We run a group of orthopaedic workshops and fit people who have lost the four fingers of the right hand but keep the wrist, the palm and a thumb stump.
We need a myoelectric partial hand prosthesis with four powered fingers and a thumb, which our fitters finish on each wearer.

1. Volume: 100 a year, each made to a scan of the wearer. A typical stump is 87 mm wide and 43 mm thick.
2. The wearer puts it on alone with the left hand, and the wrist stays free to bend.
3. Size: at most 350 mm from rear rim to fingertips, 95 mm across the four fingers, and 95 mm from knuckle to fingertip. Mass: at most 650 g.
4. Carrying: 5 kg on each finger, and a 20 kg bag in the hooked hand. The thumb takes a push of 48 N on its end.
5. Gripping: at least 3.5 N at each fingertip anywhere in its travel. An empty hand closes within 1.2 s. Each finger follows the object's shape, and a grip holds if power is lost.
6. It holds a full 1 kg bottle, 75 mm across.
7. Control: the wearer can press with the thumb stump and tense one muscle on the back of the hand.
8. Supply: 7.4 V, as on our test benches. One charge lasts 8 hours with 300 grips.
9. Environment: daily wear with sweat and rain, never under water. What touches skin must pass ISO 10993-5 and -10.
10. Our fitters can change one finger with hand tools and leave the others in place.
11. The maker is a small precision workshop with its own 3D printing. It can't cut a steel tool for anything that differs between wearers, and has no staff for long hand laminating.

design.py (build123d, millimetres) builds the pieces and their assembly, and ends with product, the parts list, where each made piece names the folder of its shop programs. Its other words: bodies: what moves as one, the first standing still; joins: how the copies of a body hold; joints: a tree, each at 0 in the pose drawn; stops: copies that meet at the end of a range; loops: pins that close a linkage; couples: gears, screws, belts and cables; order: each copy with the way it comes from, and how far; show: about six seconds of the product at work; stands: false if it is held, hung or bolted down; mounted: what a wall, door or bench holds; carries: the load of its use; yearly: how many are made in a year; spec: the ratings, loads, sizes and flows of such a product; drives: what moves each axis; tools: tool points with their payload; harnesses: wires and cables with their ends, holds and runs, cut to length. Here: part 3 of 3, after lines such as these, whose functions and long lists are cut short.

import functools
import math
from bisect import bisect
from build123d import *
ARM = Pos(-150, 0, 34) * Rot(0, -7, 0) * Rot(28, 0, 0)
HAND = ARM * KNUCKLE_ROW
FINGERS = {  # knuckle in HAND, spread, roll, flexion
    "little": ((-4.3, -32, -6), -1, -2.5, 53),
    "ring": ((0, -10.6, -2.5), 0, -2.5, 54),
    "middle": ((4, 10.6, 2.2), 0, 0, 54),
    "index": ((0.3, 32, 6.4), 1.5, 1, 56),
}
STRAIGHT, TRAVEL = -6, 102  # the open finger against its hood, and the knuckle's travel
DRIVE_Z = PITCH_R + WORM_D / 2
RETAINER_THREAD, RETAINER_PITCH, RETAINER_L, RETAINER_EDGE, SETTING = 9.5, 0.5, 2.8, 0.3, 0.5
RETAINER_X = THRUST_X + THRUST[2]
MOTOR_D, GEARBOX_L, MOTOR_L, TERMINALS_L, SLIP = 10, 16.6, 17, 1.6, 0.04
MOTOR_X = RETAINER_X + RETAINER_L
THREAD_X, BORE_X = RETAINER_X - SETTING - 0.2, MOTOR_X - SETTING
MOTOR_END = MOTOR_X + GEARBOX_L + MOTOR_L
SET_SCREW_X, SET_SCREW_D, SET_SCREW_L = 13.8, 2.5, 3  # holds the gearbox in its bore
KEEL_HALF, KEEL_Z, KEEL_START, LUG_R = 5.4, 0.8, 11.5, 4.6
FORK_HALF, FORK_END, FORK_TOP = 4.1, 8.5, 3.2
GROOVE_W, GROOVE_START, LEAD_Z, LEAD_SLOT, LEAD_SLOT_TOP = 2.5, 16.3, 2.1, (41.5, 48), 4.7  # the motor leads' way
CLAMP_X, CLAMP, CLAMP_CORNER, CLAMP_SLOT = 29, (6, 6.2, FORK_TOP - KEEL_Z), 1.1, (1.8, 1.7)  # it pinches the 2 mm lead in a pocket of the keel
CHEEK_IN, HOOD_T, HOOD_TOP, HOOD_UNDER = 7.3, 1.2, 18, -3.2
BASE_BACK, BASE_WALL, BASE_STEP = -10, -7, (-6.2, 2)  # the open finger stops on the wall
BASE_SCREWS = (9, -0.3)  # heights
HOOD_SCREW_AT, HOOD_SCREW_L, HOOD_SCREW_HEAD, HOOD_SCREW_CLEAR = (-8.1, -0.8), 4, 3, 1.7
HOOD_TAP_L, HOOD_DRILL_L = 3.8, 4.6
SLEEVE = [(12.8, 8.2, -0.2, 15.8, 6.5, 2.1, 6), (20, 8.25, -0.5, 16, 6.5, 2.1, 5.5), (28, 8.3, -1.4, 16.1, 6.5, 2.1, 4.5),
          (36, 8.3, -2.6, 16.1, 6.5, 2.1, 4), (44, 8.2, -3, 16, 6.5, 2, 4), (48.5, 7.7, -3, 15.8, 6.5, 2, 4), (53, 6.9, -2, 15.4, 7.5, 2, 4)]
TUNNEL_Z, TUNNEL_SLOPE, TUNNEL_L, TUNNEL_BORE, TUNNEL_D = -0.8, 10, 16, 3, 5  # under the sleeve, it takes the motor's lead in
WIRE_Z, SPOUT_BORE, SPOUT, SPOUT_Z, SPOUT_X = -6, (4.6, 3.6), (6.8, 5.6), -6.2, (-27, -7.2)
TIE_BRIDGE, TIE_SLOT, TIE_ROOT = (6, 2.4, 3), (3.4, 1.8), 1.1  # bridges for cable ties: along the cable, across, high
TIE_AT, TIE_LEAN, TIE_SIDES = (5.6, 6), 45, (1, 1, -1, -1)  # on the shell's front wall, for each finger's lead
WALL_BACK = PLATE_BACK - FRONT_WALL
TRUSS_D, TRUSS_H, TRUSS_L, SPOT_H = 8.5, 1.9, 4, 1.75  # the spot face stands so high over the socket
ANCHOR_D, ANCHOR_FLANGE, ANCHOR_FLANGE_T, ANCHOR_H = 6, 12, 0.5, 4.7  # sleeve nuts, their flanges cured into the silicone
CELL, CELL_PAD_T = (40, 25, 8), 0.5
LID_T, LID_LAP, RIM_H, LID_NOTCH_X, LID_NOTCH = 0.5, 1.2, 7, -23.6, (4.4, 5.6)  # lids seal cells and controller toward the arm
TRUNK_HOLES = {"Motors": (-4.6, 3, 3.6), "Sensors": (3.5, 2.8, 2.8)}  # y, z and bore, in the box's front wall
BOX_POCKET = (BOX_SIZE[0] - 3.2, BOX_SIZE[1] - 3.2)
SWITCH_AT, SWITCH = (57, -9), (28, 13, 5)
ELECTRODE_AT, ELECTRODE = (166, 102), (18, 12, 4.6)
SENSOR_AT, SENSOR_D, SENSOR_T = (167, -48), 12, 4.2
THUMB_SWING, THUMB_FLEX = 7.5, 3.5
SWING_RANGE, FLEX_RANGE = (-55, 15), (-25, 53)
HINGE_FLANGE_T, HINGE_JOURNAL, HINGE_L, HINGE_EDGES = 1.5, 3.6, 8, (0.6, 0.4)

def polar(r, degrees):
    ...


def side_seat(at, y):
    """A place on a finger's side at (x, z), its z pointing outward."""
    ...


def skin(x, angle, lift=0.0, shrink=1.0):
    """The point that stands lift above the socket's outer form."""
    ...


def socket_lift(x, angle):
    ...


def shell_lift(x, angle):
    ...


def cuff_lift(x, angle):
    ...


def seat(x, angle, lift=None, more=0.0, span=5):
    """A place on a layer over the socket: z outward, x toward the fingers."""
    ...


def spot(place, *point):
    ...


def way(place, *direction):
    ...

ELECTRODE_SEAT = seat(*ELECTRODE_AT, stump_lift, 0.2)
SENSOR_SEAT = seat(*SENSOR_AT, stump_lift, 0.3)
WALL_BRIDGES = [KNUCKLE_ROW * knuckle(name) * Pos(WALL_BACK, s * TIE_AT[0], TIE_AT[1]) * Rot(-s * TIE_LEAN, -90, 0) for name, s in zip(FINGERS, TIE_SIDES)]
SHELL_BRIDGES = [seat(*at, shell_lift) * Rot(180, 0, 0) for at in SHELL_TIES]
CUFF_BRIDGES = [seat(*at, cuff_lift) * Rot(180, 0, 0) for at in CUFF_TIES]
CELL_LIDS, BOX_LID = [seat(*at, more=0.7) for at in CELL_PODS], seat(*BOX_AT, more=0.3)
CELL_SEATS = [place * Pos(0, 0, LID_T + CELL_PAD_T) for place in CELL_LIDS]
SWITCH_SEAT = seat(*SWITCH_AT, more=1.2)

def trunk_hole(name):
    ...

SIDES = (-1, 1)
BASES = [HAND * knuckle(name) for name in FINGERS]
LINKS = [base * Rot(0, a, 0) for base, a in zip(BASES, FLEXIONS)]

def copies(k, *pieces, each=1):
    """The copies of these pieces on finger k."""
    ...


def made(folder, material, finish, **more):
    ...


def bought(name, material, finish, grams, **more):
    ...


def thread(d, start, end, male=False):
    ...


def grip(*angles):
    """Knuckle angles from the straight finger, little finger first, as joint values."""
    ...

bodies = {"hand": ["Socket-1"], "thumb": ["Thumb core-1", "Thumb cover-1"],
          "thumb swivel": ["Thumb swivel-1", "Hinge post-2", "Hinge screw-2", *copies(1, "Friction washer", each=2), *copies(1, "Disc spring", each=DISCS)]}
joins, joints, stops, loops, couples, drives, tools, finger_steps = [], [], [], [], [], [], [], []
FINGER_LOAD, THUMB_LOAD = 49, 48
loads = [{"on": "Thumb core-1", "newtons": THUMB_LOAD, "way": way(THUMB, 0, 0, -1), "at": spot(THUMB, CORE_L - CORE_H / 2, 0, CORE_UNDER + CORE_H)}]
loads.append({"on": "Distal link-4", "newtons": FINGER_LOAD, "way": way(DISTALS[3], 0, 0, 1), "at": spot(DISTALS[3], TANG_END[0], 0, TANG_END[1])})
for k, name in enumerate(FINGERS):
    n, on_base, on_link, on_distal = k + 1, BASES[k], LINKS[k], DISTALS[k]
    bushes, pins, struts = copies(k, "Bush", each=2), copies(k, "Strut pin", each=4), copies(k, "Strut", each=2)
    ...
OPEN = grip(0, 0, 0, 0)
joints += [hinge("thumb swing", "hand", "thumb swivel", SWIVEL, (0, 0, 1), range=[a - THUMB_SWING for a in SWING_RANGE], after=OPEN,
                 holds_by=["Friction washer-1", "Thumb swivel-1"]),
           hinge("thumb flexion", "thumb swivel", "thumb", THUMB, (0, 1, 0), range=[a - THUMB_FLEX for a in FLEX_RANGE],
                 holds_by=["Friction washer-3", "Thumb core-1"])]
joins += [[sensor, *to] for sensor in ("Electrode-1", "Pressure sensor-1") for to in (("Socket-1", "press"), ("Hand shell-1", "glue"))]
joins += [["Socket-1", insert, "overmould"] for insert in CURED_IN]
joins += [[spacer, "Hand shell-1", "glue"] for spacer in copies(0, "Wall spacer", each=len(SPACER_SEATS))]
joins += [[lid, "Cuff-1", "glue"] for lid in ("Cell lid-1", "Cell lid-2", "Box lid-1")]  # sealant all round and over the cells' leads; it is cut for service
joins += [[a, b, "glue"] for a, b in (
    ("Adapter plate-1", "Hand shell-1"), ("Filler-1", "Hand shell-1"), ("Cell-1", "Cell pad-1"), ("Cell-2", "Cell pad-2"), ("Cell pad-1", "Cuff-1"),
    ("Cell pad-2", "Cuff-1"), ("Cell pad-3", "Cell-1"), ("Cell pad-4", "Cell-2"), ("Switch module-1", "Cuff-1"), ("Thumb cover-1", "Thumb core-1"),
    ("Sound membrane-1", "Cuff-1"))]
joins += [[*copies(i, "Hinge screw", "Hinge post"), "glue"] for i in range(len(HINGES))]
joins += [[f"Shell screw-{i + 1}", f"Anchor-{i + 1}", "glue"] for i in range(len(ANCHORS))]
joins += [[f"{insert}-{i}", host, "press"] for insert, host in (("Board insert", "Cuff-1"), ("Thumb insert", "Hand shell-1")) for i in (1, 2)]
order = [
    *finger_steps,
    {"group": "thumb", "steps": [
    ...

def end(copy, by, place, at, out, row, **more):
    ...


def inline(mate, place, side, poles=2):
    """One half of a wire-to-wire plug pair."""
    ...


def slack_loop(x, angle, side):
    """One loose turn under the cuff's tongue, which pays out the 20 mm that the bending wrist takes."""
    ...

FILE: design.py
def plug(reference):
    return {"board": "Controller-1", "ref": reference}


def stuck(by, copy, place, heading=0):
    return {"by": by, "on": copy, "at": place.position, "along": way(place, *polar(1, heading), 0)}


def tied(copy, bridge, across, **more):
    """A cable tie round a bridge and a bundle so thick."""
    return {"tie": copy, "at": spot(ARM * bridge, 0, 0, TIE_BRIDGE[2] + across / 2), "along": way(ARM * bridge, 1, 0, 0), **more}


def in_shell(x, angle, across):
    return stuck("tape", "Hand shell-1", ARM * seat(x, angle, shell_lift, -across / 2 - 0.1))


def in_cuff(x, angle):
    return stuck("tape", "Cuff-1", ARM * seat(x, angle, cuff_lift, -1.5), 90)


def led(*points):
    """Points over the socket, each by x, angle and height."""
    return [spot(ARM, *skin(x, angle, socket_lift(x, angle) + height)) for x, angle, height in points]


def trunk(k, reference, across, lengths, points):
    """From the board through the box's wall to the cuff's tie, and by a slack loop across the wrist to the shell's."""
    name = list(TRUNK_HOLES)[k]
    return {"name": name, "after": "Board screw-2", "ends": {"board": plug(reference) | {"fitted_in_place": True}}, "wires": [],
            "holds": {"wall": stuck("glue", "Cuff-1", ARM * trunk_hole(name)), "cuff": tied("Cuff-1", CUFF_BRIDGES[k], across),
                      "rim": tied("Hand shell-1", SHELL_BRIDGES[k], across, **JOINED)},
            "runs": [["board", lengths[0], "wall"], {"via": ["wall", lengths[1], "cuff", lengths[2], *points, "rim"], "cover": "sleeve", "dressed": True}]}


def in_notch(side):
    """Potting in a notch of the box's lid."""
    at = ARM * BOX_LID * Pos(LID_NOTCH_X, side * (BOX_POCKET[1] - LID_NOTCH[0]) / 2, LID_T / 2)
    return {"by": "glue", "on": "Cuff-1", "at": at.position, "along": way(at, 0, side * 0.5, -1)}


# Both sleeved bundles show for 20 mm between tongue and shell, where the wrist bends
JOINED = {"after": "@cuff"}
motors = trunk(0, "J1", 3, (6.5, 11, 143), [*slack_loop(115, 74, -1), *led((136, 68, 2.2))])
motors["holds"]["roof"] = in_shell(184, 78, 3) | JOINED
motors["runs"].append({"via": ["rim", 26, "roof"], "cover": "sleeve"})
harnesses = [motors]
# behind each finger: the plug pair's place and heading, the branch's length and colour
BRANCHES = [((-24, 16, 15), 105, 39, "red"), ((-26, 14, 16), 140, 29, "orange"), ((-26, -16, 7), -125, 36, "yellow"), ((-24, -16, 13), -115, 30, "green")]
for k, (name, (at, heading, length, colour)) in enumerate(zip(FINGERS, BRANCHES)):
    on_base, on_link, title = BASES[k], LINKS[k], f"{name.capitalize()} finger lead"
    pair = on_base * Pos(*at) * Rot(0, 0, heading)
    poles = [(f"M{k + 1}A", 1), (f"M{k + 1}B", 2)]
    harnesses.append({
        "name": title, "after": f"Set screw-{k + 1}",
        "ends": {"motor": end(f"Gearmotor-{k + 1}", "lead", on_link, (MOTOR_END + 1.2, 0, DRIVE_Z), (0, 0, -1), (0, 1, 0), pitch=0.8),
                 "plug": inline(f"Motors.{name}", pair, -1) | JOINED | {"fitted_in_place": True}},
        "holds": {"keel": {"by": f"Lead clamp-{k + 1}", "at": spot(on_link, CLAMP_X, 0, FORK_TOP - CLAMP_SLOT[1] / 2), "along": way(on_link, 1, 0, 0)},
                  "wall": tied("Hand shell-1", WALL_BRIDGES[k], 2, after="Lower base screw-4")},
        "runs": [{"via": ["motor", 22, spot(on_link, LEAD_SLOT[0], 0, LEAD_Z), "keel", 68, spot(on_link, SLEEVE[0][0], 0, TUNNEL_Z), spot(on_link, 7, 0, -2),
                          spot(on_base, SPOUT_X[1], 0, WIRE_Z), spot(on_base, WALL_BACK, 0, WIRE_Z), spot(on_base, -26, -3 * TIE_SIDES[k], -3), "wall"], "cover": "sleeve"},
                 ["wall", 15, "plug"]],
        "wires": [[net, f"motor.{pin}", f"plug.{pin}", "AWG30 flex black", 0.55] for net, pin in poles]})
    motors["ends"][name] = inline(f"{title}.plug", pair, 1) | JOINED | {"keyed": "by the colour of its first wire"}
    motors["runs"].append(["roof", length, name])
    motors["wires"] += [[net, f"board.{2 * k + pin}", f"{name}.{pin}", f"AWG30 flex {(colour, 'black')[pin - 1]}", 0.55] for net, pin in poles]
TAP_PLUG = ARM * seat(26.5, 40, more=4.5) * Rot(0, 0, 90)  # parts the charger's balancing lead when the cells are changed
SENSOR_PAIR = ARM * seat(186, 90, shell_lift, -3)
SENSOR_WIRES = [("+3V3", "electrode.1", "red"), ("EMG", "electrode.2", "white"), ("GND", "electrode.3", "black"), ("+3V3", "pressure.1", "red"), ("FSR", "pressure.2", "blue")]
sensors = trunk(1, "J2", 2.3, (7, 11, 149), [*slack_loop(100, 38, 1), *led((116, 80, 1.5), (134, 80, 1.4))])
sensors["ends"]["plug"] = inline("Sensor leads.plug", SENSOR_PAIR, -1, len(SENSOR_WIRES)) | JOINED
sensors["runs"].append({"via": ["rim", 25, "plug"], "cover": "sleeve"})
sensors["wires"] += [[net, f"board.{pin}", f"plug.{pin}", f"AWG32 flex {colour}", 0.005] for pin, (net, _, colour) in enumerate(SENSOR_WIRES, 1)]

harnesses += [
    sensors,
    {"name": "Sensor leads", "after": "Pressure sensor-1",
     "ends": {"plug": inline("Sensors.plug", SENSOR_PAIR, 1, len(SENSOR_WIRES)) | JOINED,
              "electrode": end("Electrode-1", "lead", ARM * ELECTRODE_SEAT, (ELECTRODE[0] / 2 - 2, 0, ELECTRODE[2]), (1, 0, 0.6), (0, 1, 0), pitch=0.8),
              "pressure": end("Pressure sensor-1", "lead", ARM * SENSOR_SEAT, (SENSOR_D / 2, 0, SENSOR_T - 0.5), (1, 0, 0), (0, 1, 0), pitch=0.8)},
     "holds": {"fork": {"at": spot(ARM, 199, 14, 13), "along": way(ARM, 0, 0, -1)}, "thenar": in_shell(180, -48, 1.4)},
     "runs": [["plug", 13, "fork"], {"via": ["fork", 40, "electrode"], "cover": "twisted"},
              {"via": ["fork", 55, *[spot(ARM, *p) for p in ((203, 30, 2), (198, 38, -15))], "thenar", 13, "pressure"], "cover": "twisted"}],
     "wires": [[net, f"plug.{pin}", to, f"AWG32 flex {colour}", 0.005] for pin, (net, to, colour) in enumerate(SENSOR_WIRES, 1)]},
    {"name": "Cells", "after": "Board screw-2",
     "ends": {"board": plug("J3"), "tap": inline("Switch.tap", TAP_PLUG, -1),
              **{name: end(f"Cell-{i + 1}", "lead", ARM * place, (-CELL[0] / 2, 0, 0.6), (-1, 0, 0), (0, 1, 0), pitch=2)
                 for i, (name, place) in enumerate(zip(("upper", "lower"), CELL_SEATS))}},
     "holds": {"between": in_cuff(35, 125), "fork": {"at": led((34, 99, 1.6))[0], "along": way(ARM, 0, 1, 0.2)}, "top": in_cuff(32, 80), "notch": in_notch(-1)},
     "runs": [["lower", 22, "between", 15, "fork", 12, "top", 15, "notch", 9, "board"], ["upper", 11, "fork"], ["notch", 13, "tap"]],
     "wires": [["BAT", "upper.2", "board.1", "AWG26 silicone red", 2.2], ["GND", "lower.1", "board.2", "AWG26 silicone black", 2.2],
               ["MID", "lower.2", "upper.1", "AWG26 silicone blue", 2.2], ["MID", "upper.1", "tap.1", "AWG28 silicone blue", 0.1]]},
    {"name": "Switch", "after": "Board screw-2",
     "ends": {"board": plug("J4"), "tap": inline("Cells.tap", TAP_PLUG, 1),
              "switch": end("Switch module-1", "lead", ARM * SWITCH_SEAT, (-SWITCH[0] / 2, 0, 0.7), (-1, 0, 0), (0, 1, 0), pitch=1.4)},
     "holds": {"notch": in_notch(1)},
     "runs": [["board", 11, "notch", 29, "switch"], ["tap", 10, "notch"]],
     "wires": [["FUSED", "board.4", "switch.1", "AWG26 silicone red", 2.2], ["VM", "board.3", "switch.2", "AWG26 silicone orange", 2.2],
               ["GND", "board.2", "switch.3", "AWG26 silicone black", 0.4], ["CHG", "board.1", "switch.4", "AWG30 flex white", 0.01],
               ["MID", "tap.1", "switch.5", "AWG28 silicone blue", 0.1]]}]

ALLOY, STAINLESS, BLACK, MATT, RUBBER = "aluminium 7075-T6", "stainless steel 303", "#141416 anodised aluminium", "#2c2c2e anodised aluminium", "#353537 rubber"
GEARMOTOR = "DC gearmotor 10 mm: 1017 motor 7.4 V 2 W with planetary gearbox 64:1, 470 rpm free, 0.054 N m at 0.55 A, 0.086 N m at 0.83 A"
THRUST_BEARING, ZIP = "thrust ball bearing F4-9M 4x9x4, stainless 440C, 640 N static", "zip No. 3, 135 mm, on 20 mm of tape, with locking slider"
product = {
    "name": "Myoelectric partial hand prosthesis",
    "yearly": 100,
    "pieces": {
        "Socket": made("socket", "silicone", "#44454b rubber"),
        "Hand shell": made("hand_shell", "PA12", "#3a3a3d paint"),
        "Filler": made("filler", "resin", "#a9a7a4 plastic"),
        "Cuff": made("cuff", "PA12", "#2b2b2d paint"),
        "Anchor": made("anchor", STAINLESS, "stainless steel", threads=[thread(4, (0, 0, 0), (0, 0, -ANCHOR_H))]),
        "Cell pad": made("cell_pad", "foam", "black foam"),
        "Cell lid": made("cell_lid", "aluminium 5052-H32", BLACK),
        "Box lid": made("box_lid", "aluminium 5052-H32", BLACK),
        "Wall spacer": made("wall_spacer", STAINLESS, "stainless steel"),
        "Controller": made("controller", "FR4", "green plastic"),
        "Adapter plate": made("adapter_plate", "stainless steel 304", "blackened steel"),
        "Knuckle bracket": made("knuckle_bracket", "stainless steel 304", "stainless steel"),
        "Finger base": made("finger_base", ALLOY, BLACK, threads=[
            *[thread(2, (BASE_BACK, 0, z), (x, 0, z)) for x, z in zip((BASE_WALL, BASE_STEP[0]), BASE_SCREWS)],
            *[thread(1.6, *[side_seat(HOOD_SCREW_AT, s * y).position for y in (CHEEK_IN, CHEEK_IN - HOOD_TAP_L)]) for s in SIDES]]),
        "Hood": made("hood", ALLOY, BLACK),
        "Worm wheel": made("worm_wheel", "phosphor bronze", "bronze"),
        "Worm": made("worm", "stainless steel 420", "stainless steel"),
        "Proximal housing": made("proximal_housing", ALLOY, BLACK, threads=[
            thread(RETAINER_THREAD, (BORE_X, 0, DRIVE_Z), (THREAD_X, 0, DRIVE_Z)),
            thread(SET_SCREW_D, (SET_SCREW_X, 0, KEEL_Z), (SET_SCREW_X, 0, DRIVE_Z - MOTOR_D / 2))]),
        "End cap": made("end_cap", ALLOY, MATT),
        "Pivot cup": made("pivot_cup", "phosphor bronze", "bronze"),
        "Bearing retainer": made("bearing_retainer", "phosphor bronze", "bronze",
                                 threads=[thread(RETAINER_THREAD, (0, 0, RETAINER_X), (0, 0, MOTOR_X), True)]),
        "Middle bush": made("middle_bush", "phosphor bronze", "bronze"),
        "Bush": made("bush", "phosphor bronze", "bronze"),
        "Strut": made("strut", "stainless spring steel 301", "blackened steel"),
        "Strut pin": made("strut_pin", "phosphor bronze", "nickel", set=True),
        "Knuckle axle": made("knuckle_axle", STAINLESS, "stainless steel"),
        "Middle axle": made("middle_axle", STAINLESS, "stainless steel", threads=[thread(2, (0, 0, 0), (0, 0, 2 * CHEEK_IN))]),
        "Distal link": made("distal_link", ALLOY, MATT),
        "Lead clamp": made("lead_clamp", "PA12", "black plastic"),
        "Sleeve": made("sleeve", "silicone", RUBBER),
        "Fingertip": made("fingertip", "rubber NBR", RUBBER),
        "Little fingertip": made("little_fingertip", "rubber NBR", RUBBER),
        "Thumb bracket": made("thumb_bracket", ALLOY, BLACK),
        "Thumb swivel": made("thumb_swivel", ALLOY, BLACK),
        "Hinge post": made("hinge_post", STAINLESS, "stainless steel", threads=[thread(4, (0, 0, -HINGE_FLANGE_T), (0, 0, HINGE_L))]),
        "Thumb core": made("thumb_core", ALLOY, BLACK),
        "Thumb cover": made("thumb_cover", "rubber NBR", RUBBER),
        "Friction washer": made("friction_washer", "phosphor bronze", "bronze"),
        "Gearmotor": bought(GEARMOTOR, "steel", "steel", 13),
        "Gearmotor shaft": bought(GEARMOTOR, "steel", "steel", 0.15),
        "Thrust bearing shaft washer": bought(THRUST_BEARING, "stainless steel", "stainless steel", 0.6),
        "Thrust bearing housing washer": bought(THRUST_BEARING, "stainless steel", "stainless steel", 0.35),
        "Wheel dowel": {"bought": "ISO2338 2x8", "material": "stainless steel", "finish": "stainless steel"},
        "Set screw": {"bought": "ISO4026 M2.5x3", "material": "stainless steel", "finish": "stainless steel"},
        "Joint screw": {"bought": "ISO10642 M2x5", "finish": "stainless steel"},
        "Hood screw": bought("countersunk screw M1.6x4, A2 black", "stainless steel", "blackened steel", 0.06,
                             threads=[thread(1.6, (0, 0, -0.7), (0, 0, -HOOD_SCREW_L), True)]),
        "Upper base screw": {"bought": "ISO4762 M2x10", "finish": "stainless steel"},
        "Lower base screw": {"bought": "ISO4762 M2x10", "finish": "stainless steel"},
        "Shell screw": bought("orthopaedic truss head screw M4x4, A2", "stainless steel", "stainless steel", 1,
                              threads=[thread(4, (0, 0, 0), (0, 0, -TRUSS_L), True)]),
        "Bracket screw": {"bought": "ISO10642 M3x10", "finish": "stainless steel"},
        "Hinge screw": {"bought": "ISO7380 M4x12", "finish": "stainless steel"},
        "Disc spring": bought("disc spring 12x4.2x0.8, 1.1 high when free", "spring steel", "blackened steel", 0.6),
        "Thumb insert": {"bought": "INSERT M3x5.7"},
        "Board insert": {"bought": "INSERT M2x3"},
        "Board screw": {"bought": "ISO4762 M2x3"},
        "Sound membrane": bought("self-adhesive acoustic vent 6 mm, water-repellent polyester", "PET", "black plastic", 0.01),
        "Zip": bought(ZIP, "PA6", "black plastic", 2),
        "Zip slider": bought(ZIP, "zinc", "black paint", 1),
        "Cell": bought("lithium polymer cell 802540, 3.7 V 850 mAh 5C, with protection circuit and its thermistor", "aluminium", "aluminium", 17),
        "Switch module": bought("sealed on/off switch module 5 A with magnetic charging contact and 2S balancing charger", "ABS", "black plastic", 4),
        "Electrode": bought("myoelectric electrode with amplifier, 3.3 V", "ABS", "grey plastic", 3),
        "Pressure sensor": bought("force-sensing resistor 12 mm on a backing puck, 0.2 to 20 N", "ABS", "black plastic", 0.5),
    },
    "bodies": bodies,
    "joins": joins,
    "joints": joints,
    "stops": [*stops, *[{"joint": "thumb swing", "at": a - THUMB_SWING, "between": ["Thumb swivel-1", "Thumb bracket-1"]} for a in SWING_RANGE],
              *[{"joint": "thumb flexion", "at": a - THUMB_FLEX, "between": ["Thumb core-1", "Thumb swivel-1"]} for a in FLEX_RANGE]],
    "loops": loops,
    "couples": couples,
    "drives": drives,
    "tools": tools,
    "order": order,
    "harnesses": harnesses,
    "show": [{"move": OPEN, "seconds": 0.8},
             {"move": {"thumb swing": -44.5, "thumb flexion": 11.5}, "seconds": 0.6},
             {"move": grip(56, 52, 44, 44), "seconds": 0.8},
             {"move": OPEN | {"thumb flexion": FLEX_RANGE[1] - THUMB_FLEX}, "seconds": 0.8},
             {"move": grip(20, 18, 17, 17), "seconds": 0.6},
             {"move": {"thumb swing": 0, "thumb flexion": 20}, "seconds": 0.6},
             {"move": grip(TRAVEL, TRAVEL, 96, 0) | {"thumb flexion": 0}, "seconds": 1},
             {"move": {joint: 0 for joint in OPEN}, "seconds": 1}],
    "carries": [{"on": copies(0, "Proximal housing", each=4), "newtons": 4 * FINGER_LOAD, "way": way(HAND, 1, 0, 0)}],  # a bag in the hooked fingers
    "stands": False,
    "mounted": ["Socket-1"],
    "spec": {"grams": 480, "volts": 7.4, "loads": loads},
}
